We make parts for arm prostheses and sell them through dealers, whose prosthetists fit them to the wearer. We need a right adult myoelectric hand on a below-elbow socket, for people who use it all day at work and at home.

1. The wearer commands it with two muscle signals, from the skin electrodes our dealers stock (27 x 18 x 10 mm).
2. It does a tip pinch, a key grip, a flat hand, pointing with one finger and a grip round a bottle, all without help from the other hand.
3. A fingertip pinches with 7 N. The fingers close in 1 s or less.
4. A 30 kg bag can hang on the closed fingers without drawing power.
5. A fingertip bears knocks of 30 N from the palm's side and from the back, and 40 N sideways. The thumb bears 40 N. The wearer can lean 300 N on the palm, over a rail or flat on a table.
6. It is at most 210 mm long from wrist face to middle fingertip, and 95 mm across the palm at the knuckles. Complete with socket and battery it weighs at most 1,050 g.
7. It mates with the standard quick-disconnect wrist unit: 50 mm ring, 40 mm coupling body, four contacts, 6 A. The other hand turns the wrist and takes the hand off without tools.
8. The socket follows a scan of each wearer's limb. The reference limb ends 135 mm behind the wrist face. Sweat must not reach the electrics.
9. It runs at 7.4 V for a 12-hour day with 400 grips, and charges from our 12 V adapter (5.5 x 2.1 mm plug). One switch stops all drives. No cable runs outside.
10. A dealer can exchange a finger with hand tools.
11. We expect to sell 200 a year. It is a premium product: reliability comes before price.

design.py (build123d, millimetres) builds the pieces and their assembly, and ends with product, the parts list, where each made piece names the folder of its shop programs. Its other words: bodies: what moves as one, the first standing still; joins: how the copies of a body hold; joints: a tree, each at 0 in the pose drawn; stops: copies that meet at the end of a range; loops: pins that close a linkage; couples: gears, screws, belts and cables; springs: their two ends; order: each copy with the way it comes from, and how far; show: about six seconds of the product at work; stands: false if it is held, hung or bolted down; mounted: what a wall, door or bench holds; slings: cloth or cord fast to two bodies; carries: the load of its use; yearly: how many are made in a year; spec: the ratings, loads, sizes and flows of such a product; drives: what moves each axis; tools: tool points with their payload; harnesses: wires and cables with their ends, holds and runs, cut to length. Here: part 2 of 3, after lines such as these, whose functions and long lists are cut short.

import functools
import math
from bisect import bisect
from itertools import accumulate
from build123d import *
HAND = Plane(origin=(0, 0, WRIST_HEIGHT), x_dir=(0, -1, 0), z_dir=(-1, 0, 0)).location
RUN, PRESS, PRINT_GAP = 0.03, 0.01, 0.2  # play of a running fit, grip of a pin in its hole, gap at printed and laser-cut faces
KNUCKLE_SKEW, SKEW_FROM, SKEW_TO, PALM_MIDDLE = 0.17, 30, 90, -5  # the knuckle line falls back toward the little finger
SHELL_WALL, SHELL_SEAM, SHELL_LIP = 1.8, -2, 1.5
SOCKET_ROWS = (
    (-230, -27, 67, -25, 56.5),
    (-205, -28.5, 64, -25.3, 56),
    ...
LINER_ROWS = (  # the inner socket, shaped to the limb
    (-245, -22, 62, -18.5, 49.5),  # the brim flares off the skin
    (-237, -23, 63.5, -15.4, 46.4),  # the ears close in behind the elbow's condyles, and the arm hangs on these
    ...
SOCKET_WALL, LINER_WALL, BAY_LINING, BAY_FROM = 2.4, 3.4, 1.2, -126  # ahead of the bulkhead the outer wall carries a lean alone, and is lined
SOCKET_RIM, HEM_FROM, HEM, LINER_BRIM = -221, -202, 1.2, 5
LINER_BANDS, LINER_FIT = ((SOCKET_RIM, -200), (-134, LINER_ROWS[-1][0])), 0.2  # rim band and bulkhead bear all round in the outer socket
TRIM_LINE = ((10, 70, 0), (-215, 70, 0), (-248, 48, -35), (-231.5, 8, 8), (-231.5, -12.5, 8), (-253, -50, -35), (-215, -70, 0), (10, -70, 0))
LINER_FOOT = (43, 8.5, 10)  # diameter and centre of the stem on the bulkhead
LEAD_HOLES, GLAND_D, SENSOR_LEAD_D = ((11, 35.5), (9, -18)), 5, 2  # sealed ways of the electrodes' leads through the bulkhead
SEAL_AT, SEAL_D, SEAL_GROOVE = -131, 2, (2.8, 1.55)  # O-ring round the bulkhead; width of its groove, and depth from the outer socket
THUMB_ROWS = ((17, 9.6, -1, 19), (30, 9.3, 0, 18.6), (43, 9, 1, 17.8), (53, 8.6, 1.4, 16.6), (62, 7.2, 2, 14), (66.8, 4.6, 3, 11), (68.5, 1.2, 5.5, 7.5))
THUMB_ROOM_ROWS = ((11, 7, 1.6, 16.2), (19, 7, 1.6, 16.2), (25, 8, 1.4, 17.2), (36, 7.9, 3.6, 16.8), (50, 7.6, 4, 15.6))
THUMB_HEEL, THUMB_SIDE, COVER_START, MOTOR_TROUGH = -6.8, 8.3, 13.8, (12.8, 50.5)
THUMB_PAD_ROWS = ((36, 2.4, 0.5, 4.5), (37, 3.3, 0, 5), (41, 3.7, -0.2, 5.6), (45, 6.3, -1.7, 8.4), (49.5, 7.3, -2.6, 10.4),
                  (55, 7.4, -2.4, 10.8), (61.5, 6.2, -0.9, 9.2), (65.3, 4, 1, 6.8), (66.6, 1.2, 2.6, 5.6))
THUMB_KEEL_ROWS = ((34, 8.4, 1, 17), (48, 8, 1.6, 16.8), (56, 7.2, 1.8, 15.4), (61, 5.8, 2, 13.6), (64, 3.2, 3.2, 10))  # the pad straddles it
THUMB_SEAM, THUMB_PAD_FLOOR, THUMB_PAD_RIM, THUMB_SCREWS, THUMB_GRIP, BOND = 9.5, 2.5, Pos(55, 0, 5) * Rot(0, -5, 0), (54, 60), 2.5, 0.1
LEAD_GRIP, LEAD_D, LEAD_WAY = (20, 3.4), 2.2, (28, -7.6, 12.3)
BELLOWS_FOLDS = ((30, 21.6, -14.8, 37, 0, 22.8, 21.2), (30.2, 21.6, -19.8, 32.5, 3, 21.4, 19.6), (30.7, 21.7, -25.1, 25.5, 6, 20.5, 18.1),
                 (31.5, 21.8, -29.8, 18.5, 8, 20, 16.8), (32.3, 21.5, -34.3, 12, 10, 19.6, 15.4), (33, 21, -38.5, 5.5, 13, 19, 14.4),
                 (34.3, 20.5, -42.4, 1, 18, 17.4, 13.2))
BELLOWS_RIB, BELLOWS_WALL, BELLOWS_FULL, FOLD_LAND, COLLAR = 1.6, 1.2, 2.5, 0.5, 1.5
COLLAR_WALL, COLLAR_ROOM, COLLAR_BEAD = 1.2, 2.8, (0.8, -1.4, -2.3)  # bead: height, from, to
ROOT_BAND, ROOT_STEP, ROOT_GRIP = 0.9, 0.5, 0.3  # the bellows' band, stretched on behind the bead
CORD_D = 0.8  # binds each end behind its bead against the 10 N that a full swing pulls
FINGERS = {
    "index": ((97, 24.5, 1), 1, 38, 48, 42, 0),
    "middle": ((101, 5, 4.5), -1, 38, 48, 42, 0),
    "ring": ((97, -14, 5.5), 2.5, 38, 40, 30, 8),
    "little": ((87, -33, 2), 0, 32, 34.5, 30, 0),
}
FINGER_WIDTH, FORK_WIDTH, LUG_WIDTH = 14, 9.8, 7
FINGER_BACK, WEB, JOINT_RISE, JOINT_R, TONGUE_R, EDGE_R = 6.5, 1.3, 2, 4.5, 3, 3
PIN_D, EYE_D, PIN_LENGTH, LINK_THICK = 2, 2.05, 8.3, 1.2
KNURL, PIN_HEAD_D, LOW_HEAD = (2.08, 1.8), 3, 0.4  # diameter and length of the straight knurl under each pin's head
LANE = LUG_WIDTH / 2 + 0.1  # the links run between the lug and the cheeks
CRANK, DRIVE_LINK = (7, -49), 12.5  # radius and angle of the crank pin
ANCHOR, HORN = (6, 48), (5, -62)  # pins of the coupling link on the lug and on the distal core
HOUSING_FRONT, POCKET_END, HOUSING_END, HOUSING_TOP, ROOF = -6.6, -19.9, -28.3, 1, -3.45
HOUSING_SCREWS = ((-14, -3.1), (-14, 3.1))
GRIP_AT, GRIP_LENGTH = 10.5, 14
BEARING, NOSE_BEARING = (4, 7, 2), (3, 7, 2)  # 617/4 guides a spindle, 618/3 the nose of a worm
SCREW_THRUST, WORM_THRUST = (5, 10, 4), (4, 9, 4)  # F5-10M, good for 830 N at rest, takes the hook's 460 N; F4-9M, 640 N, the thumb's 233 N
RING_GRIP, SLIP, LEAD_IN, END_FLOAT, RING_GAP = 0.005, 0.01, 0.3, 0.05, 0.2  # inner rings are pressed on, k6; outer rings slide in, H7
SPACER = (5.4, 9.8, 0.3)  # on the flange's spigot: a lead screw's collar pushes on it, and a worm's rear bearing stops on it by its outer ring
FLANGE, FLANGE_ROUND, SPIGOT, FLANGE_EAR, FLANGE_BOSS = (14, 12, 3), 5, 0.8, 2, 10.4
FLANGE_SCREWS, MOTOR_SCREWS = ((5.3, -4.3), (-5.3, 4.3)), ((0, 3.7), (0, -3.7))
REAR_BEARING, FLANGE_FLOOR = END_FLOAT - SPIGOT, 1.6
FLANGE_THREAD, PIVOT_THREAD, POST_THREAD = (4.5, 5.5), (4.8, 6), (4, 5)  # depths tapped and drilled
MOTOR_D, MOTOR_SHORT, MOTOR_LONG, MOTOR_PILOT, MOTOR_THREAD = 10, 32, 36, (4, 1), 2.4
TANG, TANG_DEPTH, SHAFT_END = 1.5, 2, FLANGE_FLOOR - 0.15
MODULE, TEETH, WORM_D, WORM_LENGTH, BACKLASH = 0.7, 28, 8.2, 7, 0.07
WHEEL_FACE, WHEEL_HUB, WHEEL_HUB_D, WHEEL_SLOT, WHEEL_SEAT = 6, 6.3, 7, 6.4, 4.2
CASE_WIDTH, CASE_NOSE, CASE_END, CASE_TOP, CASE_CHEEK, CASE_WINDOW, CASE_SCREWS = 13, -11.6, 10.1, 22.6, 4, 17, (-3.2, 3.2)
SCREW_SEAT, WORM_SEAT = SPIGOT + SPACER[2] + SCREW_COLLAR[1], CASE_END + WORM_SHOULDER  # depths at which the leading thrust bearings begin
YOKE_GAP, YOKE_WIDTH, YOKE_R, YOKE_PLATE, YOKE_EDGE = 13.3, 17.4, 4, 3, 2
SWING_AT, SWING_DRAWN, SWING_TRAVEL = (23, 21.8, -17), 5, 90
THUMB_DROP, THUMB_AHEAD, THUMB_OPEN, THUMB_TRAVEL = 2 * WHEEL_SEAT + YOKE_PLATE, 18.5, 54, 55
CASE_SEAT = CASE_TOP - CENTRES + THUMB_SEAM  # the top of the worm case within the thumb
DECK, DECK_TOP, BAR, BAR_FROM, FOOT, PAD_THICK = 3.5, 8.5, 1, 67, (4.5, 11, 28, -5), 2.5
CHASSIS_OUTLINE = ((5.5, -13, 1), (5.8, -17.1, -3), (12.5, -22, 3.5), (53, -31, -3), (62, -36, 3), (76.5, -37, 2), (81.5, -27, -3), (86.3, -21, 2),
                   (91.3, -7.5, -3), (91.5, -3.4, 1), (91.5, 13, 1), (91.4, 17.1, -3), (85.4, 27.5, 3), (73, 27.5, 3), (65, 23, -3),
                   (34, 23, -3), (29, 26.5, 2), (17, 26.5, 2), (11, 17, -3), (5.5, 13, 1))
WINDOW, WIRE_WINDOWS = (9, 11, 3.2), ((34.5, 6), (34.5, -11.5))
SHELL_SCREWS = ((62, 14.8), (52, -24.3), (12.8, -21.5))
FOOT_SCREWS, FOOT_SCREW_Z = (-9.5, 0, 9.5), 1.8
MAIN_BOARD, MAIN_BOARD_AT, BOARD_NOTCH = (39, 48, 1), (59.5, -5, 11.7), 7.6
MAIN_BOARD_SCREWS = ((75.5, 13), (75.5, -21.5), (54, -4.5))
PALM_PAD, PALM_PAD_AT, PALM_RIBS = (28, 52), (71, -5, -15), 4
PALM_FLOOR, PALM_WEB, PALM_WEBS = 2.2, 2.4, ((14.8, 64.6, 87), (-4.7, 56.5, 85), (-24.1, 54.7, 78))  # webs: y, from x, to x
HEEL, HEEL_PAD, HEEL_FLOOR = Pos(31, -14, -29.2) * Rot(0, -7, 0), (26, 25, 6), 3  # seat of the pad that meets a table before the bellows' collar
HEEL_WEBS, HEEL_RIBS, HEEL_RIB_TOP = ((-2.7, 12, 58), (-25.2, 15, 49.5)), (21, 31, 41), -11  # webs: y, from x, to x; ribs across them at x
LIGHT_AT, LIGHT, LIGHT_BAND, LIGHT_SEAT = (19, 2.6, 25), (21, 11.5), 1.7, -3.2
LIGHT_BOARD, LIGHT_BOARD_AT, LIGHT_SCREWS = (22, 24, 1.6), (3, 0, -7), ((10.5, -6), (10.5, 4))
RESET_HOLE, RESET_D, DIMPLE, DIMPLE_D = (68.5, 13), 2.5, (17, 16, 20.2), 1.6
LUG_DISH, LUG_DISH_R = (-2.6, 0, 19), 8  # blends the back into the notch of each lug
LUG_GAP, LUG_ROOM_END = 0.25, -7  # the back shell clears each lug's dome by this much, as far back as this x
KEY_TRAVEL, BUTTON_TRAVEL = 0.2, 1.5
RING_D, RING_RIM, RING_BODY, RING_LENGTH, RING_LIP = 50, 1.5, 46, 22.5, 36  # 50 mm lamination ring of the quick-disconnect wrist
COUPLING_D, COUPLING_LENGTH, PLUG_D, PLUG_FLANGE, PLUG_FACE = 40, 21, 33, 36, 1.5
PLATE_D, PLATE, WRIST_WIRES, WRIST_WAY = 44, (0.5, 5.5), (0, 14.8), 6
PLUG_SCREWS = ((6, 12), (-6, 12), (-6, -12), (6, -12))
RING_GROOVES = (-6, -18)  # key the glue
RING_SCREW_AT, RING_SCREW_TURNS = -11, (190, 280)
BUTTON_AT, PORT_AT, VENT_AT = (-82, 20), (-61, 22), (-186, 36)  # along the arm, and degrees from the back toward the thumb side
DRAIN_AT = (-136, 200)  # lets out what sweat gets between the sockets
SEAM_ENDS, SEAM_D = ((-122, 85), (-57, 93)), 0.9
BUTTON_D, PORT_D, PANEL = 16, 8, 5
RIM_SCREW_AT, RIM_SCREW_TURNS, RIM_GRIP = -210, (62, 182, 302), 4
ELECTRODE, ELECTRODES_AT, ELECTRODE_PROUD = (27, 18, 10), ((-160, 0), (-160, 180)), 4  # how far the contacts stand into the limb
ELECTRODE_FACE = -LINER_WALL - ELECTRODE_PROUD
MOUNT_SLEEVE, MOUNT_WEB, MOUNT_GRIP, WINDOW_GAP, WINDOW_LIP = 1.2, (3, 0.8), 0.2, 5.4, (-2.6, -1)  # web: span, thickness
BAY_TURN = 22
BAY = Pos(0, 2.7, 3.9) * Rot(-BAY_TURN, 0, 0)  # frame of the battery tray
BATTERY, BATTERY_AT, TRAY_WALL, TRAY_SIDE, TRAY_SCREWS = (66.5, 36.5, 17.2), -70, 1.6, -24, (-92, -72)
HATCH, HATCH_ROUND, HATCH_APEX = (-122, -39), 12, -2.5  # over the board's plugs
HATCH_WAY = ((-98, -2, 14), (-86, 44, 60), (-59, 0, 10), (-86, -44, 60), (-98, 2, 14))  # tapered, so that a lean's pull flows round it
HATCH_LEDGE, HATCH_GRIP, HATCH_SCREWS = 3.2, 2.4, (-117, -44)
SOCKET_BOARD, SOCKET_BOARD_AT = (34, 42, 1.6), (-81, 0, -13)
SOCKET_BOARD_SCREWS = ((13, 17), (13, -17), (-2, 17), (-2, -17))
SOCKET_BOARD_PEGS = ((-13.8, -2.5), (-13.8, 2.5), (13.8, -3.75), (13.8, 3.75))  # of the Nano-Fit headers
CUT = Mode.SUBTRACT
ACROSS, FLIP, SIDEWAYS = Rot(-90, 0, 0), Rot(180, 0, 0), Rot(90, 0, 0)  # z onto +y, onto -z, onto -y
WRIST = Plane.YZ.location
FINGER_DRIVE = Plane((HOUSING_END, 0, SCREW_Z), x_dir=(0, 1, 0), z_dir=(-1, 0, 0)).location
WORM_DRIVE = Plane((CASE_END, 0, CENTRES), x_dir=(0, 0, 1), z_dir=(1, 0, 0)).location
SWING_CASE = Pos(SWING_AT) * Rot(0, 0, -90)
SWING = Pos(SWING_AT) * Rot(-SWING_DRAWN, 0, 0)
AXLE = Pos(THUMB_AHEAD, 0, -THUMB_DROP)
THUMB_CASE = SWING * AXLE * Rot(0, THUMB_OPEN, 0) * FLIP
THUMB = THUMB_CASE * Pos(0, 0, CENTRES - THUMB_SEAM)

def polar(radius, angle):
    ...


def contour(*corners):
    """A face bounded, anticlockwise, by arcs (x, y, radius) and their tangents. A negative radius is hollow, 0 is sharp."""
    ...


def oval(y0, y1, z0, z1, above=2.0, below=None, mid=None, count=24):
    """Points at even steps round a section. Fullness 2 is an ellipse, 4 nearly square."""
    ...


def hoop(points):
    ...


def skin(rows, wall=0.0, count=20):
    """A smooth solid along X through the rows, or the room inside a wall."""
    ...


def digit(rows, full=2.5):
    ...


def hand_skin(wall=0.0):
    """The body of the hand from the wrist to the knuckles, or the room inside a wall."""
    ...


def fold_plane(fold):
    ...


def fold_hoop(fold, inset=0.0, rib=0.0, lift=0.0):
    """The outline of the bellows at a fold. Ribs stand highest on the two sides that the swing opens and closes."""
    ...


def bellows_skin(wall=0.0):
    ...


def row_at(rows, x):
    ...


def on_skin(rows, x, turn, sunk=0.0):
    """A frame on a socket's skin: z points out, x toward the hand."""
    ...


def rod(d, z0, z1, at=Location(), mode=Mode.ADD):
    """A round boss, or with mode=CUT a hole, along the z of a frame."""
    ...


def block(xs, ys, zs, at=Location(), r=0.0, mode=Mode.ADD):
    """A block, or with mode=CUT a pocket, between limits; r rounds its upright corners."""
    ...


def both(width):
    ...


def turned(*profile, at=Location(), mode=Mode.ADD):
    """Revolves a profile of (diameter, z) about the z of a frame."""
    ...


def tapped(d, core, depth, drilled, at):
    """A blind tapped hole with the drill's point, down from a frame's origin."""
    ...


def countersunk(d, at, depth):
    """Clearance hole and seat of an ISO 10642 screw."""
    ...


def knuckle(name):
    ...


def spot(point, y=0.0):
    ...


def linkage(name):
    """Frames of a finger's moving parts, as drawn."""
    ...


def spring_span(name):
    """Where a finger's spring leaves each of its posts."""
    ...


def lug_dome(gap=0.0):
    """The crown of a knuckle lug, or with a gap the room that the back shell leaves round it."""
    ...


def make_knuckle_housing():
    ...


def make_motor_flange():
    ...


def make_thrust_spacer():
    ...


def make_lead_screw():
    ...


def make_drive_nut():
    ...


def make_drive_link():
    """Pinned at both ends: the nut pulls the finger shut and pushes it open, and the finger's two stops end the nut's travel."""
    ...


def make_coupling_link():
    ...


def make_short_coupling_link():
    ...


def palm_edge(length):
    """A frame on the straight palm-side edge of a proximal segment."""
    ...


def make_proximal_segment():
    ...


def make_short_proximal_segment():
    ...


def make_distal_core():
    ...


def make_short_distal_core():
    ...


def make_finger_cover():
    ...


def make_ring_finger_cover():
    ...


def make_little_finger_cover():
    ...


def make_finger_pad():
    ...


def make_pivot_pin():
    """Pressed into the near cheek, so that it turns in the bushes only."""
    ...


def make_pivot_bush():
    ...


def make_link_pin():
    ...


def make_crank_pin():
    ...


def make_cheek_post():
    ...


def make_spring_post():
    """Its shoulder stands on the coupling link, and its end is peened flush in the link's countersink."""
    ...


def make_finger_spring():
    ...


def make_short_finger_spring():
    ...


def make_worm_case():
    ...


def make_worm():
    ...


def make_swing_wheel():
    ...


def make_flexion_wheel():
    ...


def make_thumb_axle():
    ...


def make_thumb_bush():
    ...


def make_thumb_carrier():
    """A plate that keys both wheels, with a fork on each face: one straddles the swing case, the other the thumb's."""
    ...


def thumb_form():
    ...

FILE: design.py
@functools.cache
def thumb_frame():
    """The thumb's back before it is drilled: it carries the pad's force to the worm case."""
    (trough, end), r = MOTOR_TROUGH, 2.1
    with BuildPart() as flange_room:
        block((0, CASE_END + 5), both(CASE_WIDTH + PRINT_GAP), (0, THUMB_SEAM + FLANGE[0] / 2 + PRINT_GAP))
        fillet(flange_room.edges(), r)
    with BuildPart() as motor_room:
        rod(trough, CASE_END - 1, end, Pos(0, 0, THUMB_SEAM) * WRIST * Rot(0, 0, -90))
        fillet(motor_room.edges().filter_by(GeomType.CIRCLE), r)
    with BuildPart() as frame:
        add(thumb_form())
        block((THUMB_HEEL, 80), both(40), (THUMB_SEAM, CASE_SEAT + PAD_THICK), mode=Mode.INTERSECT)
        for side in (1, -1):
            block((-15, COVER_START), (side * THUMB_SIDE, side * 20), (0, 25), r=r, mode=CUT)
        block((-15, CASE_END + r), both(CASE_WIDTH + PRINT_GAP), (0, CASE_SEAT), r=r, mode=CUT)
        add(flange_room.part, mode=CUT)
        add(motor_room.part, mode=CUT)
        block((LEAD_WAY[0], end), (LEAD_WAY[1], 0), (0, LEAD_WAY[2]), r=1.6, mode=CUT)
    return frame.part


def make_thumb_back():
    with BuildPart() as back:
        add(thumb_frame())
        for x in CASE_SCREWS:
            countersunk(2.5, Pos(x, 0, CASE_SEAT + PAD_THICK), 3)
        for x in THUMB_SCREWS:
            rod(2.3, 0, 20, Pos(x, 0), CUT)
            rod(4.4, THUMB_SEAM + THUMB_GRIP, 20, Pos(x, 0), CUT)
    return back.part


def thumb_saddle(gap=0.0):
    """The thumb pad, or with a gap for the glue the rebate that walls it in all round."""
    grown = lambda rows, by: [(x + by * ((k == len(rows) - 1) - (k == 0)), half + by, z0 - by, z1 + by) for k, (x, half, z0, z1) in enumerate(rows)]
    with BuildPart() as keel:
        add(digit(grown(THUMB_KEEL_ROWS, -gap)))
        block((20, 80), both(30), (-5, THUMB_PAD_FLOOR), mode=CUT)
    with BuildPart() as saddle:
        add(digit(grown(THUMB_PAD_ROWS, gap), 2.3))
        block(both(60), both(30), (gap, 20), THUMB_PAD_RIM, mode=CUT)
        add(keel.part, mode=CUT)
    return saddle.part


def make_thumb_cover():
    with BuildPart() as cover:
        add(thumb_form())
        add(digit(THUMB_ROOM_ROWS, 2.6), mode=CUT)
        block((COVER_START, 80), both(40), (-10, THUMB_SEAM), mode=Mode.INTERSECT)
        block((10, THUMB_ROWS[0][0] - 0.2), both(5), (-2, 4), mode=CUT)  # way of the motor lead
        block(both(3), both(5), (-2.5, 0.5), spot(LEAD_GRIP))  # saddle that clamps it, clear of the warm motor
        rod(LEAD_D, *both(4), spot(LEAD_GRIP) * WRIST, CUT)
        block(both(4), both(LEAD_D), (0, 2), spot(LEAD_GRIP), mode=CUT)
        add(thumb_saddle(BOND), mode=CUT)
        for x in THUMB_SCREWS:
            rod(3, THUMB_SEAM - 3.4, THUMB_SEAM, Pos(x, 0), CUT)
    return cover.part


def make_thumb_pad():
    return thumb_saddle()


def make_bellows():  # Shore A 20, so that a full swing takes only 0.12 N m of the drive
    with BuildPart() as bellows:
        outside, inside = bellows_skin(), bellows_skin(BELLOWS_WALL)
        ends = [body.faces().filter_by(GeomType.PLANE).sort_by(Axis.Z) for body in (outside, inside)]
        rims = [Face(a.outer_wire(), [b.outer_wire()]) for a, b in zip(*ends)]
        add(Solid(Shell([*rims, *(f for body in (outside, inside) for f in body.faces().filter_by(GeomType.PLANE, reverse=True))])))
    return bellows.part


def strand(path, d):
    with BuildPart() as swept:
        with BuildSketch(Plane(path @ 0, z_dir=path % 0)):
            Circle(d / 2)
        sweep(path=path)
    return swept.part


def make_cord(path):  # the knot is left off
    return strand(path, CORD_D)


# ================================================================ palm pieces
def seat_height(name):
    """Where the heads of a finger module's screws lie in the chassis."""
    return DECK_TOP if name in ("middle", "ring") else FINGERS[name][0][2] + HOUSING_TOP + PAD_THICK


def module_screws():
    fingers = [knuckle(name) * Pos(x, y, seat_height(name) - FINGERS[name][0][2]) for name in FINGERS for x, y in HOUSING_SCREWS]
    return fingers + [SWING_CASE * Pos(x, 0, CASE_TOP + PAD_THICK) for x in CASE_SCREWS]


def wire_window(grow, z0, z1, at=Location(), mode=Mode.ADD):
    long, wide, r = WINDOW
    block(both(long + 2 * grow), both(wide + 2 * grow), (z0, z1), at, r + grow, mode)


def make_chassis():
    face, toe, wide, low = FOOT
    with BuildPart() as chassis:
        extrude(Pos(0, 0, low) * contour(*CHASSIS_OUTLINE), DECK_TOP - low)
        block((toe, 110), both(100), (low, BAR), mode=CUT)
        block((toe, BAR_FROM), both(100), (low, DECK), mode=CUT)
        for side in (1, -1):
            block((0, toe), (side * wide / 2, side * 50), (low, DECK), mode=CUT)
        for name in FINGERS:  # each module is keyed in a groove of its own height
            block((HOUSING_END - 6, 5), both(FINGER_WIDTH + 0.1), (-10, HOUSING_TOP), knuckle(name), r=2.2, mode=CUT)
        for name in ("middle", "ring"):
            block((-64, HOUSING_END), both(MOTOR_D - 1), (-10, HOUSING_TOP), knuckle(name), r=2.2, mode=CUT)
        for name, side in (("index", 1), ("little", -1)):
            block((-19, 5), (-side * 6.5, side * 20), (HOUSING_TOP + PAD_THICK, 20), knuckle(name), r=2.2, mode=CUT)
        block((-15, CASE_END + 5), both(CASE_WIDTH + 0.1), (0, CASE_TOP), SWING_CASE, r=2.2, mode=CUT)
        block((-15, 7), both(8), (CASE_TOP + PAD_THICK, 30), SWING_CASE, r=2.2, mode=CUT)
        for point in WIRE_WINDOWS:
            wire_window(0, low, DECK_TOP, Pos(point), CUT)
        for point in MAIN_BOARD_SCREWS:
            rod(4.6, DECK_TOP, MAIN_BOARD_AT[2], Pos(point))
            tapped(2, 1.6, *POST_THREAD, Pos(*point, MAIN_BOARD_AT[2]))
        for at in module_screws():
            countersunk(2.5, at, 4)
        for point in SHELL_SCREWS:
            rod(2.2, low, DECK_TOP, Pos(point), CUT)
        for y in FOOT_SCREWS:
            rod(3, face, toe, WRIST * Pos(y, FOOT_SCREW_Z), CUT)
    return chassis.part


def light_oval(grow, z0, z1, at=Location(), mode=Mode.ADD):
    long, wide = LIGHT
    ends = [(0, side * (long - wide) / 2, wide / 2 + grow) for side in (-1, 1)]
    extrude(at * Pos(0, 0, z0) * contour(*ends), z1 - z0, mode=mode)


def palm_pad_plan(grow, z0, z1, at=Location(), mode=Mode.ADD):
    (long, wide), r = PALM_PAD, 5
    x, y, skew = long / 2 - r, wide / 2 - r, KNUCKLE_SKEW * (wide / 2 - r)
    plan = contour((-x - skew, -y, r + grow), (x - skew, -y, r + grow), (x + skew, y, r + grow), (1, y, r + grow), (-x - skew, y / 3, r + grow))
    extrude(at * Pos(0, 0, z0) * plan, z1 - z0, mode=mode)


def heel_plan(grow, z, shift=0.0):
    long, wide, r = HEEL_PAD
    return Pos(0, shift, z) * contour(*((u * (long / 2 - r), v * (wide / 2 - r), r + grow) for u, v in ((-1, -1), (1, -1), (1, 1), (-1, 1))))


def heel_mound(wall=0.0):
    """The heel of the hand, or the room inside it. It flares into the palm on all sides but the thumb's."""
    hoops = [heel_plan(2.4 + 0.4 * z - wall, z, -0.3 * z).outer_wire() for z in ((HEEL_FLOOR, 14) if wall else (-1.2, 13.5))]
    with BuildPart() as mound:
        add(Solid.make_loft(hoops))
        fillet(mound.edges().group_by(Axis.Z)[0], 1.2)
    return HEEL * mound.part


def collar(inset, z0, z1, mode=Mode.ADD):
    """A slice of the oval on which the bellows sits; z runs into the palm."""
    root = BELLOWS_FOLDS[0]
    extrude(Face(fold_hoop(root, inset, lift=z0)), z1 - z0, dir=fold_plane(root).z_dir, mode=mode)


@functools.cache
def hand_shell():
    """Both shells in one, before they are parted."""
    light, under_light = Pos(LIGHT_AT), LIGHT_BOARD_AT[2] + LIGHT_BOARD[2]
    bead, neck, lip = COLLAR_BEAD
    dishes = [knuckle(name) * Pos(LUG_DISH) * SIDEWAYS for name in FINGERS]
    with BuildPart() as lug_room:
        add(lug_dome(LUG_GAP))
        block((LUG_ROOM_END, 0), both(20), (0, 20), mode=Mode.INTERSECT)
    with BuildPart() as room:
        add(hand_skin(SHELL_WALL))
        add(heel_mound(PALM_WEB))
        for y, rear, front in HEEL_WEBS:
            block((rear, front), both(PALM_WEB), (-40, HEEL_RIB_TOP), Pos(0, y), mode=CUT)
        for x in HEEL_RIBS:
            block(both(PALM_WEB), [y for y, _, _ in HEEL_WEBS], (-40, HEEL_RIB_TOP - 4), Pos(x, 0), mode=CUT)
        collar(-COLLAR_ROOM - COLLAR, -20, COLLAR, CUT)
        palm_pad_plan(1.6, -8, PALM_FLOOR, Pos(PALM_PAD_AT), CUT)
        light_oval(2, LIGHT_SEAT, 5, light, CUT)
        for point in SHELL_SCREWS:
            rod(6.6, -40, DECK, Pos(point), CUT)
            rod(6, DECK_TOP, 40, Pos(point), CUT)
        for point in LIGHT_SCREWS:
            rod(5.6, under_light, 5, light * Pos(point), CUT)
        with Locations(dishes):
            Sphere(LUG_DISH_R + SHELL_WALL, mode=CUT)
    with BuildPart() as shell:
        add(hand_skin())
        add(heel_mound())
        collar(-0.3, 0, 6)
        collar(-COLLAR_ROOM, -20, 0, CUT)
        light_oval(1.2, -2.8, -0.5, light)
        add(room.part, mode=CUT)
        collar(BELLOWS_WALL - ROOT_GRIP, neck, 0.5)
        collar(BELLOWS_WALL - bead, lip, neck)  # bead that the bellows' band is stretched over
        collar(BELLOWS_WALL + COLLAR_WALL, lip - 0.5, 7, CUT)
        rod(MOTOR_D + 0.8, 10, 36, knuckle("index") * FINGER_DRIVE, CUT)
        palm_pad_plan(0.1, -8, 0, Pos(PALM_PAD_AT), CUT)
        extrude(HEEL * heel_plan(BOND, 0), -3, mode=CUT)
        light_oval(0.1, -6, 2, light, CUT)
        light_oval(1.6, -7, LIGHT_SEAT, light, CUT)
        rod(RESET_D, 12, 30, Pos(RESET_HOLE), CUT)
        rod(DIMPLE_D, 0, 5, Pos(DIMPLE), CUT)
        with Locations(dishes):
            Sphere(LUG_DISH_R, mode=CUT)
        for name in FINGERS:
            at = knuckle(name)
            add(at * lug_room.part, mode=CUT)
            block((HOUSING_FRONT + 0.3, 20), both(LUG_WIDTH + 0.6), (0, 20), at, r=3.7, mode=CUT)
            swept = contour((-5.4, 2, 2), (-5.4, -13, 2), (-1, -26, 0), (20, -26, 0), (20, FINGER_BACK + 0.8, 0), (3.5, FINGER_BACK - 1.7, 2.5))
            near, far = (FINGER_WIDTH / 2 + (gap if name == outermost else 3.5) for outermost, gap in (("index", 0.5), ("little", 0.4 + LOW_HEAD)))
            extrude(at * Pos(0, near) * SIDEWAYS * swept, near + far, mode=CUT)  # with the back shell off, a finger module slides out here
            block((-3.1, 20), (-30, 3.1), both(FINGER_WIDTH + 7), at * SIDEWAYS, r=3, mode=CUT)  # heads of the pivot
        for point in SHELL_SCREWS:
            rod(4.4, -40, DECK - 3, Pos(point), CUT)
            rod(2.3, DECK - 3, DECK, Pos(point), CUT)
            rod(3, DECK_TOP, DECK_TOP + 5.2, Pos(point), CUT)
        for point in LIGHT_SCREWS:
            rod(3, under_light, under_light + 3.2, light * Pos(point), CUT)
    return shell.part


def parting(wall, lip):
    """All that lies on the palm's side of the stepped seam."""
    with BuildPart() as side:
        add(hand_skin(wall))
        block((3, 76), both(120), (SHELL_SEAM, SHELL_SEAM + lip), mode=Mode.INTERSECT)
        block((0, 56), (0, 60), both(20), mode=CUT)
        block((-10, 130), both(120), (-50, SHELL_SEAM))
        for point in SHELL_SCREWS:
            rod(8, SHELL_SEAM, DECK + 1, Pos(point))
    return side.part


def make_back_shell():
    with BuildPart() as shell:
        add(hand_shell())
        add(parting(SHELL_WALL / 2 - 0.1, SHELL_LIP + PRINT_GAP), mode=CUT)
    return shell.part


def make_palm_shell():
    with BuildPart() as shell:
        add(hand_shell())
        add(parting(SHELL_WALL / 2 + 0.05, SHELL_LIP), mode=Mode.INTERSECT)
        floor = PALM_PAD_AT[2] + PALM_FLOOR / 2
        for y, rear, front in PALM_WEBS:  # between the finger modules, they carry a push on the pad to the chassis
            web = contour((rear, floor, 0), (front, floor, 0), (front, BAR, 0), (BAR_FROM - 0.5, BAR, 0), (BAR_FROM - 0.5, DECK, 0), (rear, DECK, 0))
            extrude(Pos(0, y) * (Plane.XZ * web), PALM_WEB / 2, both=True)
        for y, rear, front in HEEL_WEBS:  # on both sides of the swing motor, they carry a lean on the heel to the chassis
            for span in ((rear, SWING_AT[0] - MOTOR_D / 2 - 0.6), (SWING_AT[0] + MOTOR_D / 2 + 0.6, front)):
                block(span, both(PALM_WEB), (HEEL_RIB_TOP, DECK), Pos(0, y))
    return shell.part


def make_palm_pad():
    with BuildPart() as pad:
        palm_pad_plan(0, -2.4, 0)
        fillet(pad.edges().group_by(Axis.Z)[0], 1)
        for k in range(PALM_RIBS):
            block(both(3), (-22, (10, 16, 22, 22)[k]), (-3.2, -2), Pos(6 * k - 12, 0), r=1.4)
    return pad.part


def make_heel_pad():
    with BuildPart() as pad:
        extrude(heel_plan(0, 0), -2.4)
        fillet(pad.edges().group_by(Axis.Z)[0], 1)
        for k in range(PALM_RIBS):
            block(both(3), both((18, 21, 21, 18)[k]), (-3.2, -2), Pos(6 * k - 9, 0), r=1.4)
    return pad.part


def make_light_ring():
    foot = LIGHT_BOARD_AT[2] + LIGHT_BOARD[2]
    with BuildPart() as ring:
        light_oval(0, LIGHT_SEAT, 0)
        light_oval(1.4, foot, LIGHT_SEAT)
        light_oval(-LIGHT_BAND, foot, 0, mode=CUT)
        light_oval(-0.7, foot, -2.1, mode=CUT)  # the key has 0.3 of lift, so that it never holds the switch down
    return ring.part


def make_mode_key():
    with BuildPart() as key:
        light_oval(-LIGHT_BAND - PRINT_GAP, -2.4, 0)
        fillet(key.edges().group_by(Axis.Z)[-1], 0.5)
        light_oval(-0.9, -3.1, -2.4)
        rod(3, -3.8, -3)  # presses the switch
    return key.part


def board(size, holes, notches=(), pegs=()):
    with BuildPart() as bare:
        block(both(size[0]), both(size[1]), (0, size[2]), r=1)
        for point in (*holes, *pegs):
            rod(1.7 if point in pegs else 2.2, 0, size[2], Pos(point), CUT)
        for x, y in notches:
            block(both(BOARD_NOTCH), (y - math.copysign(BOARD_NOTCH / 2, y), 2 * y), (0, size[2]), Pos(x, 0), r=3, mode=CUT)
    return bare.part


def on_main_board(points):
    return [(x - MAIN_BOARD_AT[0], y - MAIN_BOARD_AT[1]) for x, y in points]


def make_main_board():
    return board(MAIN_BOARD, on_main_board(MAIN_BOARD_SCREWS), on_main_board(SHELL_SCREWS[:2]))


def make_light_board():
    return board(LIGHT_BOARD, [(x - LIGHT_BOARD_AT[0], y) for x, y in LIGHT_SCREWS])


def make_socket_board():
    return board(SOCKET_BOARD, SOCKET_BOARD_SCREWS, pegs=SOCKET_BOARD_PEGS)


# ================================================================ wrist and socket pieces
def make_wrist_plate():
    rear, front = PLATE
    with BuildPart() as plate:
        rod(PLATE_D, rear, front)
        chamfer(plate.edges().filter_by(GeomType.CIRCLE), 0.4)
        rod(PLUG_FLANGE + 0.05, rear, PLUG_FACE, mode=CUT)
        block(both(PLATE_D), (FOOT[3] - 0.05, DECK_TOP + 0.05), (FOOT[0], front), mode=CUT)  # keys the chassis
        rod(WRIST_WAY, rear, front, Pos(WRIST_WIRES), CUT)
        for point in PLUG_SCREWS:
            countersunk(3, Pos(*point, front), 6)
        for y in FOOT_SCREWS:
            countersunk(3, Pos(y, FOOT_SCREW_Z, PLUG_FACE) * FLIP, 6)
    return plate.part


def ring_screws():
    return [Rot(0, 0, turn) * Pos(RING_BODY / 2, 0, RING_SCREW_AT) * Rot(0, 90, 0) for turn in RING_SCREW_TURNS]


def make_wrist_ring():
    with BuildPart() as ring:
        turned((COUPLING_D + 1, 0), (RING_D - 0.8, 0), (RING_D, -0.4), (RING_D, -RING_RIM), (RING_BODY, -RING_RIM), (RING_BODY, 0.5 - RING_LENGTH),
               (RING_BODY - 1, -RING_LENGTH), (RING_LIP, -RING_LENGTH), (RING_LIP, -COUPLING_LENGTH), (COUPLING_D, -COUPLING_LENGTH), (COUPLING_D, -0.5))
        for z in RING_GROOVES:
            turned((RING_BODY - 1, z), (RING_D, z), (RING_D, z + 2), (RING_BODY - 1, z + 2), mode=CUT)
        for at in ring_screws():
            rod(3.2, -5, 0, at, CUT)
    return ring.part


def button_seat():
    return on_skin(SOCKET_ROWS, *BUTTON_AT, 0.6)


def port_seat():
    return on_skin(SOCKET_ROWS, *PORT_AT, 0.3)


def rim_seats():
    return [on_skin(SOCKET_ROWS, RIM_SCREW_AT, turn, 0.3 - HEM) for turn in RIM_SCREW_TURNS]


def electrode_seats():
    return [on_skin(LINER_ROWS, *at) for at in ELECTRODES_AT]


def tray_screws():
    return [BAY * Pos(x, TRAY_SIDE, 0) * SIDEWAYS for x in TRAY_SCREWS]


def hatch_seats():
    return [on_skin(SOCKET_ROWS, x, BAY_TURN + 180, 0.3) for x in HATCH_SCREWS]


def hatch_plan(grow, mode, run_out=0.0):
    """A quarter of the socket's round, so that the hatch's edges are square to the wall."""
    (rear, front), r = HATCH, HATCH_ROUND
    corners = lambda half: ((rear + r, -half), (front + run_out - r, -half), (front + run_out - r, half), (rear + r, half))
    loft([BAY * Pos(0, 0, HATCH_APEX - depth) * contour(*((*corner, r + grow) for corner in corners(depth - r))) for depth in (14, 36)], mode=mode)


def trim_line(back):
    """Frees the crook and the point of the elbow, and rounds the ears between them."""
    extrude(Pos(-back, 20, 16) * Rot(-20, 0, 0) * contour(*TRIM_LINE), 100, both=True, mode=Mode.INTERSECT)


@functools.cache
def socket_room(gap=0.0):
    (rear, *first), *between, (front, *last) = SOCKET_ROWS
    with BuildPart() as room:
        add(skin(((rear - 1, *first), *between, (front, *last)), SOCKET_WALL + gap))
        block((-RING_LENGTH, 0), both(100), both(100), mode=CUT)
    return room.part


def socket_hoop(x, grow):
    _, y0, y1, z0, z1 = row_at(SOCKET_ROWS, x)
    points = [(x, y, z) for y, z in oval(y0 - grow, y1 + grow, z0 - grow, z1 + grow)]
    return hoop(points[12:] + points[:12])

def make_outer_socket():
    hem = ((SOCKET_RIM - 1, HEM), (HEM_FROM - HEM, HEM), (HEM_FROM + HEM, -HEM))
    (rear, first), (front, last) = SEAM_ENDS
    seam = Edge.make_spline([on_skin(SOCKET_ROWS, rear + (front - rear) * k / 4, first + (last - first) * k / 4, 0.15).position for k in range(5)])
    with BuildPart() as ledge:
        block((BAY_FROM, 0), both(200), both(200))
        add(socket_room(BAY_LINING), mode=CUT)
        hatch_plan(4, Mode.ADD, run_out=6)
        add(socket_room(HATCH_LEDGE), mode=CUT)
        block((BAY_FROM - 5, BAY_FROM), both(200), both(200), mode=CUT)
        for at in hatch_seats():
            rod(9, -7, 0, at)
    with BuildPart() as rebate:
        hatch_plan(0.3, Mode.ADD)
        add(socket_room(), mode=CUT)
    with BuildPart() as room:
        add(socket_room())
        add(ledge.part, mode=CUT)
        rod(BUTTON_D + 8, -PANEL, 5, button_seat(), CUT)
        rod(PORT_D + 7, -PANEL, 5, port_seat(), CUT)
        block((TRAY_SCREWS[0] - 6, -20), (TRAY_SIDE, -40), both(10), BAY, mode=CUT)  # rail of the battery tray
        for at in rim_seats():
            rod(9, -RIM_GRIP, 2, at, CUT)
    with BuildPart() as socket:
        add(Solid.make_loft([socket_hoop(*section) for section in hem], ruled=True))
        add(skin(SOCKET_ROWS))
        block((SOCKET_RIM - 20, SOCKET_RIM), both(200), both(200), mode=CUT)
        rod(BUTTON_D + 3, -2, 0, button_seat())
        add(rebate.part, mode=CUT)
        add(room.part, mode=CUT)
        extrude(BAY * contour(*HATCH_WAY), -40, mode=CUT)
        for at in hatch_seats():
            rod(4, -8, 0, at, CUT)
            rod(7.6, -HATCH_GRIP, 0, at, CUT)
        rod(RING_BODY + PRINT_GAP, -RING_LENGTH - 1, 0, WRIST, CUT)
        for at, d in ((button_seat(), BUTTON_D), (port_seat(), PORT_D)):
            rod(d + PRINT_GAP, -8, 0, at, CUT)
            rod(d + 3.4, 0, 5, at, CUT)
        for at in rim_seats():
            rod(4.4, -5, 0, at, CUT)
            rod(8.4, 0, 5, at, CUT)
        for at in ring_screws():  # their heads bear on the ring
            rod(6.2, -2, 8, WRIST * at, CUT)
        for at in tray_screws():
            rod(3.3, -1, 4, at, CUT)
            rod(6.2, 4, 12, at, CUT)
        for place in (VENT_AT, DRAIN_AT):
            rod(3, -5, 2, on_skin(SOCKET_ROWS, *place), CUT)
        add(strand(seam, SEAM_D))
        trim_line(0)
    return socket.part


def make_socket_hatch():
    with BuildPart() as hatch:
        add(skin(SOCKET_ROWS))
        hatch_plan(0, Mode.INTERSECT)
        add(socket_room(-PRINT_GAP), mode=CUT)
        for at in hatch_seats():
            rod(7, -HATCH_GRIP, -1, at)
            rod(3.4, -5, 0, at, CUT)
            rod(6.4, 0, 5, at, CUT)
    return hatch.part


def electrode_plan(grow, z0, z1, at=Location(), mode=Mode.ADD):
    long, wide, _ = ELECTRODE
    block(both(long + 2 * grow), both(wide + 2 * grow), (z0, z1), at, 5 + grow, mode)


def make_electrode_mount():
    """Seals the window and springs the electrode: a sleeve stretched over its case, a web of about 2 N/mm, and a rim that grips the window's lip."""
    (span, thick), (under, over), back = MOUNT_WEB, WINDOW_LIP, ELECTRODE_FACE + ELECTRODE[2]
    with BuildPart() as mount:
        electrode_plan(WINDOW_GAP + 1.6, under - 1.1, under + MOUNT_GRIP / 2)
        fillet(mount.edges().group_by(Axis.Z)[0], 0.9)
        electrode_plan(WINDOW_GAP + MOUNT_GRIP, under, over)
        electrode_plan(WINDOW_GAP + 0.9, over - MOUNT_GRIP / 2, over + 1.2)
        chamfer(mount.edges().group_by(Axis.Z)[-1], 0.8)
        electrode_plan(MOUNT_SLEEVE + span, under - 1.1 + thick, back, mode=CUT)
        electrode_plan(MOUNT_SLEEVE, ELECTRODE_FACE + 1.5, back + 0.8)
        electrode_plan(-MOUNT_GRIP, ELECTRODE_FACE, back, mode=CUT)
        electrode_plan(-2, back, back + 1, mode=CUT)
        block((0, ELECTRODE[0]), both(SENSOR_LEAD_D + 1.6), (back - 3, back + 1), mode=CUT)  # way of the lead, outside the seal
    return mount.part


def make_inner_socket():
    wide, deep = SEAL_GROOVE
    with BuildPart() as groove:
        block(both(wide), both(200), both(200), Pos(SEAL_AT, 0))
        add(socket_room(deep), mode=CUT)
    with BuildPart() as hollow:  # round each window, flared off the skin
        electrode_plan(WINDOW_GAP + 6.8, WINDOW_LIP[0] - 12, WINDOW_LIP[0])
        chamfer(hollow.edges().group_by(Axis.Z)[-1], 5, 11, reference=hollow.faces().sort_by(Axis.Z)[-1])
    room = [(x + shift, *rest) for (x, *rest), shift in zip(LINER_ROWS, (-1, 0, 0, 0, 0, 0, 0, -0.5, -1.5, -LINER_WALL))]
    with BuildPart() as liner:
        for band in LINER_BANDS:
            block(band, both(200), both(200))
        add(socket_room(LINER_FIT), mode=Mode.INTERSECT)
        add(groove.part, mode=CUT)
        for point in LEAD_HOLES:
            rod(GLAND_D, *LINER_BANDS[1], WRIST * Pos(point), CUT)
        add(skin(LINER_ROWS))
        rod(LINER_FOOT[0], LINER_ROWS[-3][0], LINER_ROWS[-1][0] - 1, WRIST * Pos(LINER_FOOT[1:]))
        for at in electrode_seats():
            electrode_plan(WINDOW_GAP + 6.5, -13, WINDOW_LIP[1], at)
        add(skin(room, LINER_WALL), mode=CUT)
        for at in electrode_seats():
            electrode_plan(WINDOW_GAP, -12, 5, at, CUT)
            add(at * hollow.part, mode=CUT)
            electrode_plan(WINDOW_GAP + 1.3, WINDOW_LIP[1], 5, at, CUT)
        for at in rim_seats():
            turned((0, -RIM_GRIP - 0.5), (22, -RIM_GRIP - 2.6), (8, -RIM_GRIP - 4.6), (0, -RIM_GRIP - 4.6), at=at)  # keeps insert and screw off the skin
            block(both(40), both(20), (-RIM_GRIP, 5), at, mode=CUT)
            rod(5, -12, 0, at, CUT)
        trim_line(LINER_BRIM)
    return liner.part


def socket_board_frame():
    return Pos(SOCKET_BOARD_AT) * FLIP


def make_battery_tray():
    long, wide, high = BATTERY
    ends, floor = (BATTERY_AT - long / 2, BATTERY_AT + long / 2 + TRAY_WALL), -high / 2 - TRAY_WALL
    with BuildPart() as tray:
        block(ends, both(wide + 2 * TRAY_WALL + 0.4), (floor, 4))
        block((TRAY_SCREWS[0] - 6, TRAY_SCREWS[1] + 6), (TRAY_SIDE, 0), (floor, 4))
        for point in SOCKET_BOARD_SCREWS:
            rod(6, SOCKET_BOARD_AT[2] - floor, 0, socket_board_frame() * Pos(point))
            rod(3, -3.2, 0, socket_board_frame() * Pos(point), CUT)
        block((ends[0], ends[1] - TRAY_WALL + PRINT_GAP), both(wide + 0.4), (-high / 2, 10), mode=CUT)
        for x in TRAY_SCREWS:
            rod(4, -6, 0, Pos(x, TRAY_SIDE, 0) * SIDEWAYS, CUT)
    return tray.part


# ================================================================ bought pieces
def hex_socket(flats, top, depth):
    extrude(Face(Wire.make_polygon([(*polar(flats / math.sqrt(3), 60 * k), top) for k in range(6)])), -depth, mode=CUT)


def make_screw(standard, d, length):
    with BuildPart() as screw:
        if standard == "ISO7046":
            turned((0, 0), (3, 0), (d, (d - 3) / 2), (d, -length), (0, -length))
            for turn in (0, 90):
                block(both(1.3), both(0.35), (-0.6, 0), Rot(0, 0, turn), mode=CUT)
        elif standard == "ISO10642":
            turned((0, 0), (2.24 * d, 0), (d, -0.62 * d), (d, -length), (0, -length))
            hex_socket(d - 1, 0, 0.4 * d)
        else:
            head, high, top, key = {("ISO4762", 1.6): (3, 1.6, 2.8, 1.5), ("ISO4762", 2): (3.8, 2, 3.5, 1.5), ("ISO7045", 2): (4, 1.6, 2.4, 0),
                                    ("ISO7380", 3): (5.7, 1.65, 2.8, 2), ("ISO7380", 4): (7.6, 2.2, 3.5, 2.5)}[standard, d]
            turned((0, high), (top, high), (head, high * (0.9 if standard == "ISO4762" else 0.3)), (head, 0), (d, 0), (d, -length), (0, -length))
            if key:
                hex_socket(key, high, 0.55 * high)
            else:
                for turn in (0, 90):
                    block(both(2), both(0.5), (0.6, high), Rot(0, 0, turn), mode=CUT)
    return screw.part


def make_insert(d, length):
    with BuildPart() as insert:
        turned((d, 0), (d + 1, 0), (d + 1, -length), (d, -length))
    return insert.part


def make_bearing_inner(size):
    bore, _, wide = size
    with BuildPart() as ring:
        turned((bore - 0.003, 0), (bore + 0.8, 0), (bore + 0.8, wide), (bore - 0.003, wide))  # ISO 492 allows a bore from 0 to 0.008 under size
    return ring.part


def make_bearing_outer(size):
    """With the balls in their cage."""
    bore, d, wide = size
    with BuildPart() as ring:
        turned((bore + 0.9, 0.2), (d - 0.8, 0.2), (d - 0.8, 0), (d, 0), (d, wide), (d - 0.8, wide), (d - 0.8, wide - 0.2), (bore + 0.9, wide - 0.2))
    return ring.part


def make_thrust_housing_washer(size):
    bore, d, _ = size
    with BuildPart() as washer:
        turned((bore + 0.2, 0), (d, 0), (d, 1.2), (bore + 0.2, 1.2))
    return washer.part


def make_thrust_shaft_washer(size):
    """With the balls in their cage."""
    bore, d, high = size
    with BuildPart() as washer:
        turned((bore, high), (d - 0.2, high), (d - 0.2, high - 1.2), (d - 0.8, high - 1.2), (d - 0.8, 1.2), (bore + 0.8, 1.2), (bore + 0.8, high - 1.2), (bore, high - 1.2))
    return washer.part


def make_gearmotor(length, side_lead=False):
    """Planetary head, coreless motor and encoder."""
    with BuildPart() as motor:
        rod(MOTOR_PILOT[0] - RUN, -MOTOR_PILOT[1], 0)
        rod(MOTOR_D, 0, length)
        for z in (length - 19.5, length - 3.5):
            turned((MOTOR_D - 0.5, z), (MOTOR_D, z), (MOTOR_D, z + 0.4), (MOTOR_D - 0.5, z + 0.4), mode=CUT)
        if side_lead:
            block(both(5), (0, MOTOR_D / 2 + 1.9), (length - 3, length))
        rod(3.1, -MOTOR_PILOT[1], 3, mode=CUT)
        for point in MOTOR_SCREWS:
            rod(1.6, 0, MOTOR_THREAD, Pos(point), CUT)
    return motor.part


def make_motor_shaft():
    with BuildPart() as shaft:
        rod(3, SHAFT_END - TANG_DEPTH + 0.15 - FLANGE[2], 2.9)
        for side in (1, -1):
            block(both(4), (side * (TANG - 0.05) / 2, side * 2), (-8, -MOTOR_PILOT[1]), mode=CUT)
    return shaft.part


def make_wrist_coupling():
    with BuildPart() as coupling:
        rod(COUPLING_D - 0.05, -COUPLING_LENGTH, -0.4)
        rod(PLUG_D, -17, 0, mode=CUT)
        rod(8, -17, -5)  # coaxial contact pin
        for at in ring_screws():
            rod(3, -7.5, 0, at, CUT)
    return coupling.part


def make_wrist_plug():
    with BuildPart() as plug:
        turned((0, PLUG_FACE), (PLUG_FLANGE, PLUG_FACE), (PLUG_FLANGE, -0.4), (PLUG_D - 0.05, -0.4), (PLUG_D - 0.05, -16), (PLUG_D - 2, -17),
               (8.05, -17), (8.05, -4.5), (0, -4.5))
        for point in PLUG_SCREWS:
            rod(3, PLUG_FACE - 5.5, PLUG_FACE, Pos(point), CUT)
    return plug.part


def make_cable_bush():
    with BuildPart() as bush:
        turned((5, PLUG_FACE + 0.5), (WRIST_WAY + 0.4, PLUG_FACE + 0.5), (WRIST_WAY + 0.4, PLATE[1]), (7.5, PLATE[1]), (7.5, PLATE[1] + 1), (5.8, PLATE[1] + 1), (5, PLATE[1] + 0.6))
    return bush.part


def make_deck_grommet():
    with BuildPart() as grommet:
        wire_window(0.2, -4, 0)
        wire_window(0.7, 0, 0.3)
        wire_window(-0.5, -4, 0.3, mode=CUT)
    return grommet.part


def make_battery():
    with BuildPart() as pack:
        Box(*BATTERY)
        fillet(pack.edges().filter_by(Axis.X), 3)
    return pack.part


def make_electrode():
    case = ELECTRODE_FACE + 0.5
    with BuildPart() as electrode:
        electrode_plan(0, case, ELECTRODE_FACE + ELECTRODE[2])
        fillet(electrode.edges().group_by(Axis.Z)[0], 0.8)
        for x, length in ((-9.5, 9), (0, 14), (9.5, 9)):  # titanium contacts
            block(both(4), both(length), (ELECTRODE_FACE, case), Pos(x, 0), r=1.9)
    return electrode.part


def make_lead_gland():
    bore, stem, long = SENSOR_LEAD_D - 0.2, GLAND_D + 0.7, LINER_BANDS[1][1] - LINER_BANDS[1][0]
    with BuildPart() as gland:
        turned((bore, 1), (GLAND_D + 2, 1), (GLAND_D + 2, 0), (stem, 0), (stem, 1 - long), (GLAND_D - 0.4, -long), (bore, -long))
    return gland.part


def make_bulkhead_seal():
    return strand(socket_hoop(SEAL_AT, -SOCKET_WALL - SEAL_GROOVE[1] / 2), SEAL_D)


def make_power_button():
    with BuildPart() as button:
        turned((0, -11), (BUTTON_D - 2, -11), (BUTTON_D - 2, -8), (BUTTON_D, -8), (BUTTON_D, 0), (BUTTON_D + 2, 0), (BUTTON_D + 2, 0.8),
               (BUTTON_D + 0.5, 1.5), (BUTTON_D - 1, 1.5), (BUTTON_D - 1, 0.5 - BUTTON_TRAVEL), (10, 0.5 - BUTTON_TRAVEL), (10, -5), (0, -5))
    return button.part


def make_button_lens():
    with BuildPart() as lens:
        rod(BUTTON_D - 1.1, 0.5, 1.6)
        rod(9.9, -3, 1)
        turned((7, 1), (9.4, 1), (9.4, 2), (7, 2), mode=CUT)
    return lens.part


def make_charging_port():
    with BuildPart() as port:
        turned((0, -13), (6.5, -13), (6.5, -8), (PORT_D, -8), (PORT_D, 0), (11, 0), (11, 1.4), (9.4, 1.4), (9.4, 2.8), (10.4, 2.8), (10.4, 4.1),
               (9.6, 4.5), (5.7, 4.5), (5.7, -5), (2, -5), (2, 3.5), (0, 3.5))
    return port.part


def make_mode_switch():
    with BuildPart() as switch:
        block(both(3), both(2.5), (0, 1.2))
        rod(1.55, 0.8 - KEY_TRAVEL, 1.2, mode=CUT)
    return switch.part


def make_switch_plunger():
    with BuildPart() as plunger:
        rod(1.5, 0.8, 1.6)
    return plunger.part


def make_panel_nut(d):
    with BuildPart() as nut:
        with BuildSketch():
            RegularPolygon((d + 3) / 2, 6, major_radius=False)
            Circle(d / 2, mode=CUT)
        extrude(amount=-2)
    return nut.part


# ================================================================ places in the hand frame
def on_fingers(part, *places):
    return [linkage(name)[part] * place for name in FINGERS for place in places or [Location()]]


KNUCKLES_AND_JOINTS = [linkage(name)[part] for name in FINGERS for part in ("base", "distal")]
WORM_CASES = [SWING_CASE, THUMB_CASE]
DRIVES = on_fingers("drive") + [case * WORM_DRIVE for case in WORM_CASES]
MOTORS = [drive * Pos(0, 0, FLANGE[2]) for drive in DRIVES]
SCREW_THRUSTS = [drive * Pos(0, 0, -SCREW_SEAT - SCREW_THRUST[2]) for drive in DRIVES[:4]]
WORM_THRUSTS = [drive * place for drive in DRIVES[4:] for place in (Pos(0, 0, -WORM_SEAT - WORM_THRUST[2]), Pos(0, 0, -SPIGOT - SPACER[2]) * FLIP)]
FRONT_BEARINGS = [thrust * Pos(0, 0, -RING_GAP - BEARING[2]) for thrust in SCREW_THRUSTS + WORM_THRUSTS[::2]]
REAR_BEARINGS = [drive * Pos(0, 0, level) for drive, level in zip(DRIVES, [REAR_BEARING] * 4 + [-SPIGOT] * 2)]
SWING_WHEEL, FLEXION_WHEEL = SWING * WRIST, SWING * AXLE * SIDEWAYS * Rot(0, 0, 180)
WORM_TURNS = [Rot(0, 0, TEETH * angle - 180) for angle in (90 + SWING_DRAWN, 90 - THUMB_OPEN)]  # in mesh at this angle on the wheel
SPRING_SEATS = [Plane(a, z_dir=b - a).location for a, b in map(spring_span, FINGERS)]
LIGHT_BOARD_FRAME = Pos(LIGHT_AT) * Pos(LIGHT_BOARD_AT)
SWITCH = Pos(LIGHT_AT) * Pos(0, 0, LIGHT_BOARD_AT[2] + LIGHT_BOARD[2])
LIGHT_POSTS = [Pos(LIGHT_AT) * Pos(*point, LIGHT_BOARD_AT[2] + LIGHT_BOARD[2]) * FLIP for point in LIGHT_SCREWS]
THUMB_POSTS = [THUMB * Pos(x, 0, THUMB_SEAM) for x in THUMB_SCREWS]
TRAY_POSTS = [BAY * socket_board_frame() * Pos(point) for point in SOCKET_BOARD_SCREWS]
GLANDS = [WRIST * Pos(*point, LINER_BANDS[1][1]) for point in LEAD_HOLES]
SHELL_POSTS = [Pos(*point, DECK_TOP) * FLIP for point in SHELL_SCREWS]


def placed(piece, places, shift=Location()):
    return [HAND * place * shift * piece for place in places]


if __name__ == "__main__":
    assembly = Compound(children=[
        HAND * make_outer_socket(),  # Outer socket-1
        HAND * make_inner_socket(),  # Inner socket-1
        HAND * WRIST * make_wrist_ring(),  # Wrist ring-1
        HAND * WRIST * make_wrist_coupling(),  # Wrist coupling-1
        HAND * BAY * make_battery_tray(),  # Battery tray-1
        HAND * BAY * Pos(BATTERY_AT, 0, 0) * make_battery(),  # Battery-1
        HAND * BAY * socket_board_frame() * make_socket_board(),  # Socket board-1
        HAND * button_seat() * make_power_button(),  # Power button-1
        HAND * button_seat() * make_button_lens(),  # Button lens-1
        HAND * button_seat() * Pos(0, 0, -PANEL) * make_panel_nut(BUTTON_D),  # Button nut-1
        HAND * port_seat() * make_charging_port(),  # Charging port-1
        HAND * port_seat() * Pos(0, 0, -PANEL) * make_panel_nut(PORT_D),  # Port nut-1
        *placed(make_electrode(), electrode_seats()),  # Electrode
        *placed(make_electrode_mount(), electrode_seats()),  # Electrode mount
        *placed(make_lead_gland(), GLANDS),  # Lead gland
        HAND * make_bulkhead_seal(),  # Bulkhead seal-1
        *placed(make_screw("ISO7380", 4, 8), rim_seats()),  # Rim screw
        *placed(make_insert(4, 4), rim_seats(), Pos(0, 0, -RIM_GRIP)),  # Rim insert
        *placed(make_screw("ISO7380", 3, 6), [WRIST * at for at in ring_screws()]),  # Ring screw
        *placed(make_screw("ISO7380", 3, 8), tray_screws(), Pos(0, 0, 4)),  # Tray screw
        *placed(make_insert(3, 4), tray_screws()),  # Tray insert
        HAND * make_socket_hatch(),  # Socket hatch-1
        *placed(make_screw("ISO7380", 3, 6), hatch_seats()),  # Hatch screw
        *placed(make_insert(3, 4), hatch_seats(), Pos(0, 0, -HATCH_GRIP)),  # Hatch insert
        HAND * WRIST * make_wrist_plug(),  # Wrist plug-1
        HAND * WRIST * make_wrist_plate(),  # Wrist plate-1
        HAND * WRIST * Pos(WRIST_WIRES) * make_cable_bush(),  # Cable bush-1
        HAND * make_chassis(),  # Chassis-1
        *placed(make_deck_grommet(), [Pos(*point, DECK_TOP) for point in WIRE_WINDOWS]),  # Deck grommet
        *placed(wrist_screw := make_screw("ISO10642", 3, 8), [WRIST * Pos(y, FOOT_SCREW_Z, PLUG_FACE) * FLIP for y in FOOT_SCREWS]),  # Wrist screw
        *placed(wrist_screw, [WRIST * Pos(*point, PLATE[1]) for point in PLUG_SCREWS]),  # Wrist screw
        HAND * make_back_shell(),  # Back shell-1
        HAND * make_palm_shell(),  # Palm shell-1
        HAND * Pos(PALM_PAD_AT) * make_palm_pad(),  # Palm pad-1
        HAND * HEEL * make_heel_pad(),  # Heel pad-1
        HAND * Pos(LIGHT_AT) * make_light_ring(),  # Light ring-1
        HAND * Pos(LIGHT_AT) * make_mode_key(),  # Mode key-1
        HAND * LIGHT_BOARD_FRAME * make_light_board(),  # Light board-1
        HAND * SWITCH * make_mode_switch(),  # Mode switch-1
        HAND * SWITCH * make_switch_plunger(),  # Switch plunger-1
        HAND * Pos(MAIN_BOARD_AT) * make_main_board(),  # Main board-1
        *placed(make_knuckle_housing(), on_fingers("base")),  # Knuckle housing
        *placed(make_lead_screw(), on_fingers("drive")),  # Lead screw
        *placed(make_drive_nut(), on_fingers("nut")),  # Drive nut
        *placed(make_drive_link(), on_fingers("drive link", Pos(0, LANE + LINK_THICK), Pos(0, -LANE)), SIDEWAYS),  # Drive link
        *placed(make_proximal_segment(), on_fingers("proximal")[:3]),  # Proximal segment
        *placed(make_short_proximal_segment(), on_fingers("proximal")[3:]),  # Short proximal segment
        *placed(make_coupling_link(), on_fingers("coupling link", Pos(0, LANE + LINK_THICK))[:3], SIDEWAYS),  # Coupling link
        *placed(make_short_coupling_link(), on_fingers("coupling link", Pos(0, LANE + LINK_THICK))[3:], SIDEWAYS),  # Short coupling link
        *placed(make_distal_core(), on_fingers("distal")[:2]),  # Distal core
        *placed(make_short_distal_core(), on_fingers("distal")[2:]),  # Short distal core
        *placed(make_finger_cover(), on_fingers("distal")[:2]),  # Finger cover
        HAND * linkage("ring")["distal"] * make_ring_finger_cover(),  # Ring finger cover-1
        HAND * linkage("little")["distal"] * make_little_finger_cover(),  # Little finger cover-1
        *placed(make_finger_pad(), [linkage(name)["proximal"] * palm_edge(FINGERS[name][2]) for name in FINGERS], Pos(GRIP_AT, 0, 0)),  # Finger pad
        *placed(make_pivot_pin(), KNUCKLES_AND_JOINTS, ACROSS * Pos(0, 0, FINGER_WIDTH / 2)),  # Pivot pin
        *placed(make_pivot_bush(), [at * side for at in KNUCKLES_AND_JOINTS for side in (ACROSS, SIDEWAYS)], Pos(0, 0, LUG_WIDTH / 2)),  # Pivot bush
        *placed(make_link_pin(), on_fingers("base", spot(polar(*ANCHOR), -LUG_WIDTH / 2)) + on_fingers("distal", spot(polar(*HORN), -LUG_WIDTH / 2)), ACROSS),  # Link pin
        *placed(make_crank_pin(), on_fingers("proximal", spot(polar(*CRANK), -FINGER_WIDTH / 2)), ACROSS),  # Crank pin
        *placed(make_spring_post(), on_fingers("link post")),  # Spring post
        *placed(make_cheek_post(), on_fingers("cheek post")),  # Cheek post
        *placed(make_finger_spring(), SPRING_SEATS[:3]),  # Finger spring
        *placed(make_short_finger_spring(), SPRING_SEATS[3:]),  # Short finger spring
        *placed(make_motor_flange(), DRIVES),  # Motor flange
        *placed(make_gearmotor(MOTOR_SHORT), MOTORS[:4]),  # Finger gearmotor
        *placed(motor_shaft := make_motor_shaft(), MOTORS[:4]),  # Finger motor shaft
        HAND * MOTORS[4] * Rot(0, 0, 180) * make_gearmotor(MOTOR_SHORT, side_lead=True),  # Swing gearmotor-1
        HAND * MOTORS[4] * WORM_TURNS[0] * motor_shaft,  # Swing motor shaft-1
        HAND * MOTORS[5] * make_gearmotor(MOTOR_LONG, side_lead=True),  # Thumb gearmotor-1
        HAND * MOTORS[5] * WORM_TURNS[1] * motor_shaft,  # Thumb motor shaft-1
        *placed(make_bearing_inner(BEARING), REAR_BEARINGS + FRONT_BEARINGS[:4]),  # Bearing inner ring
        *placed(make_bearing_outer(BEARING), REAR_BEARINGS + FRONT_BEARINGS[:4]),  # Bearing outer ring
        *placed(make_bearing_inner(NOSE_BEARING), FRONT_BEARINGS[4:]),  # Nose bearing inner ring
        *placed(make_bearing_outer(NOSE_BEARING), FRONT_BEARINGS[4:]),  # Nose bearing outer ring
        *placed(make_thrust_housing_washer(SCREW_THRUST), SCREW_THRUSTS),  # Finger thrust housing washer
        *placed(make_thrust_shaft_washer(SCREW_THRUST), SCREW_THRUSTS),  # Finger thrust shaft washer
        *placed(make_thrust_housing_washer(WORM_THRUST), WORM_THRUSTS),  # Thrust housing washer
        *placed(make_thrust_shaft_washer(WORM_THRUST), WORM_THRUSTS),  # Thrust shaft washer
        *placed(make_thrust_spacer(), REAR_BEARINGS, Pos(0, 0, -SPACER[2])),  # Thrust spacer
        *placed(make_screw("ISO7046", 1.6, 3), [drive * Pos(*point, FLANGE_FLOOR) for drive in DRIVES for point in MOTOR_SCREWS], FLIP),  # Motor screw
        *placed(make_screw("ISO4762", 1.6, 5), [drive * Pos(*point, FLANGE_EAR) for drive in DRIVES for point in FLANGE_SCREWS]),  # Flange screw
        *placed(make_worm_case(), WORM_CASES),  # Worm case
        *placed(make_worm(), [drive * turn for drive, turn in zip(DRIVES[4:], WORM_TURNS)], Pos(0, 0, -CASE_END)),  # Worm
        *placed(make_thumb_bush(), [case * side for case in WORM_CASES for side in (ACROSS, SIDEWAYS)], Pos(0, 0, WHEEL_SLOT / 2)),  # Thumb bush
        HAND * SWING_WHEEL * make_swing_wheel(),  # Swing wheel-1
        HAND * FLEXION_WHEEL * make_flexion_wheel(),  # Flexion wheel-1
        *placed(make_thumb_axle(), [FLEXION_WHEEL, SWING_WHEEL], Pos(0, 0, -YOKE_WIDTH / 2)),  # Thumb axle
        HAND * SWING * make_thumb_carrier(),  # Thumb carrier-1
        HAND * THUMB * make_thumb_back(),  # Thumb back-1
        HAND * THUMB * make_thumb_cover(),  # Thumb cover-1
        HAND * THUMB * make_thumb_pad(),  # Thumb pad-1
        HAND * make_bellows(),  # Bellows-1
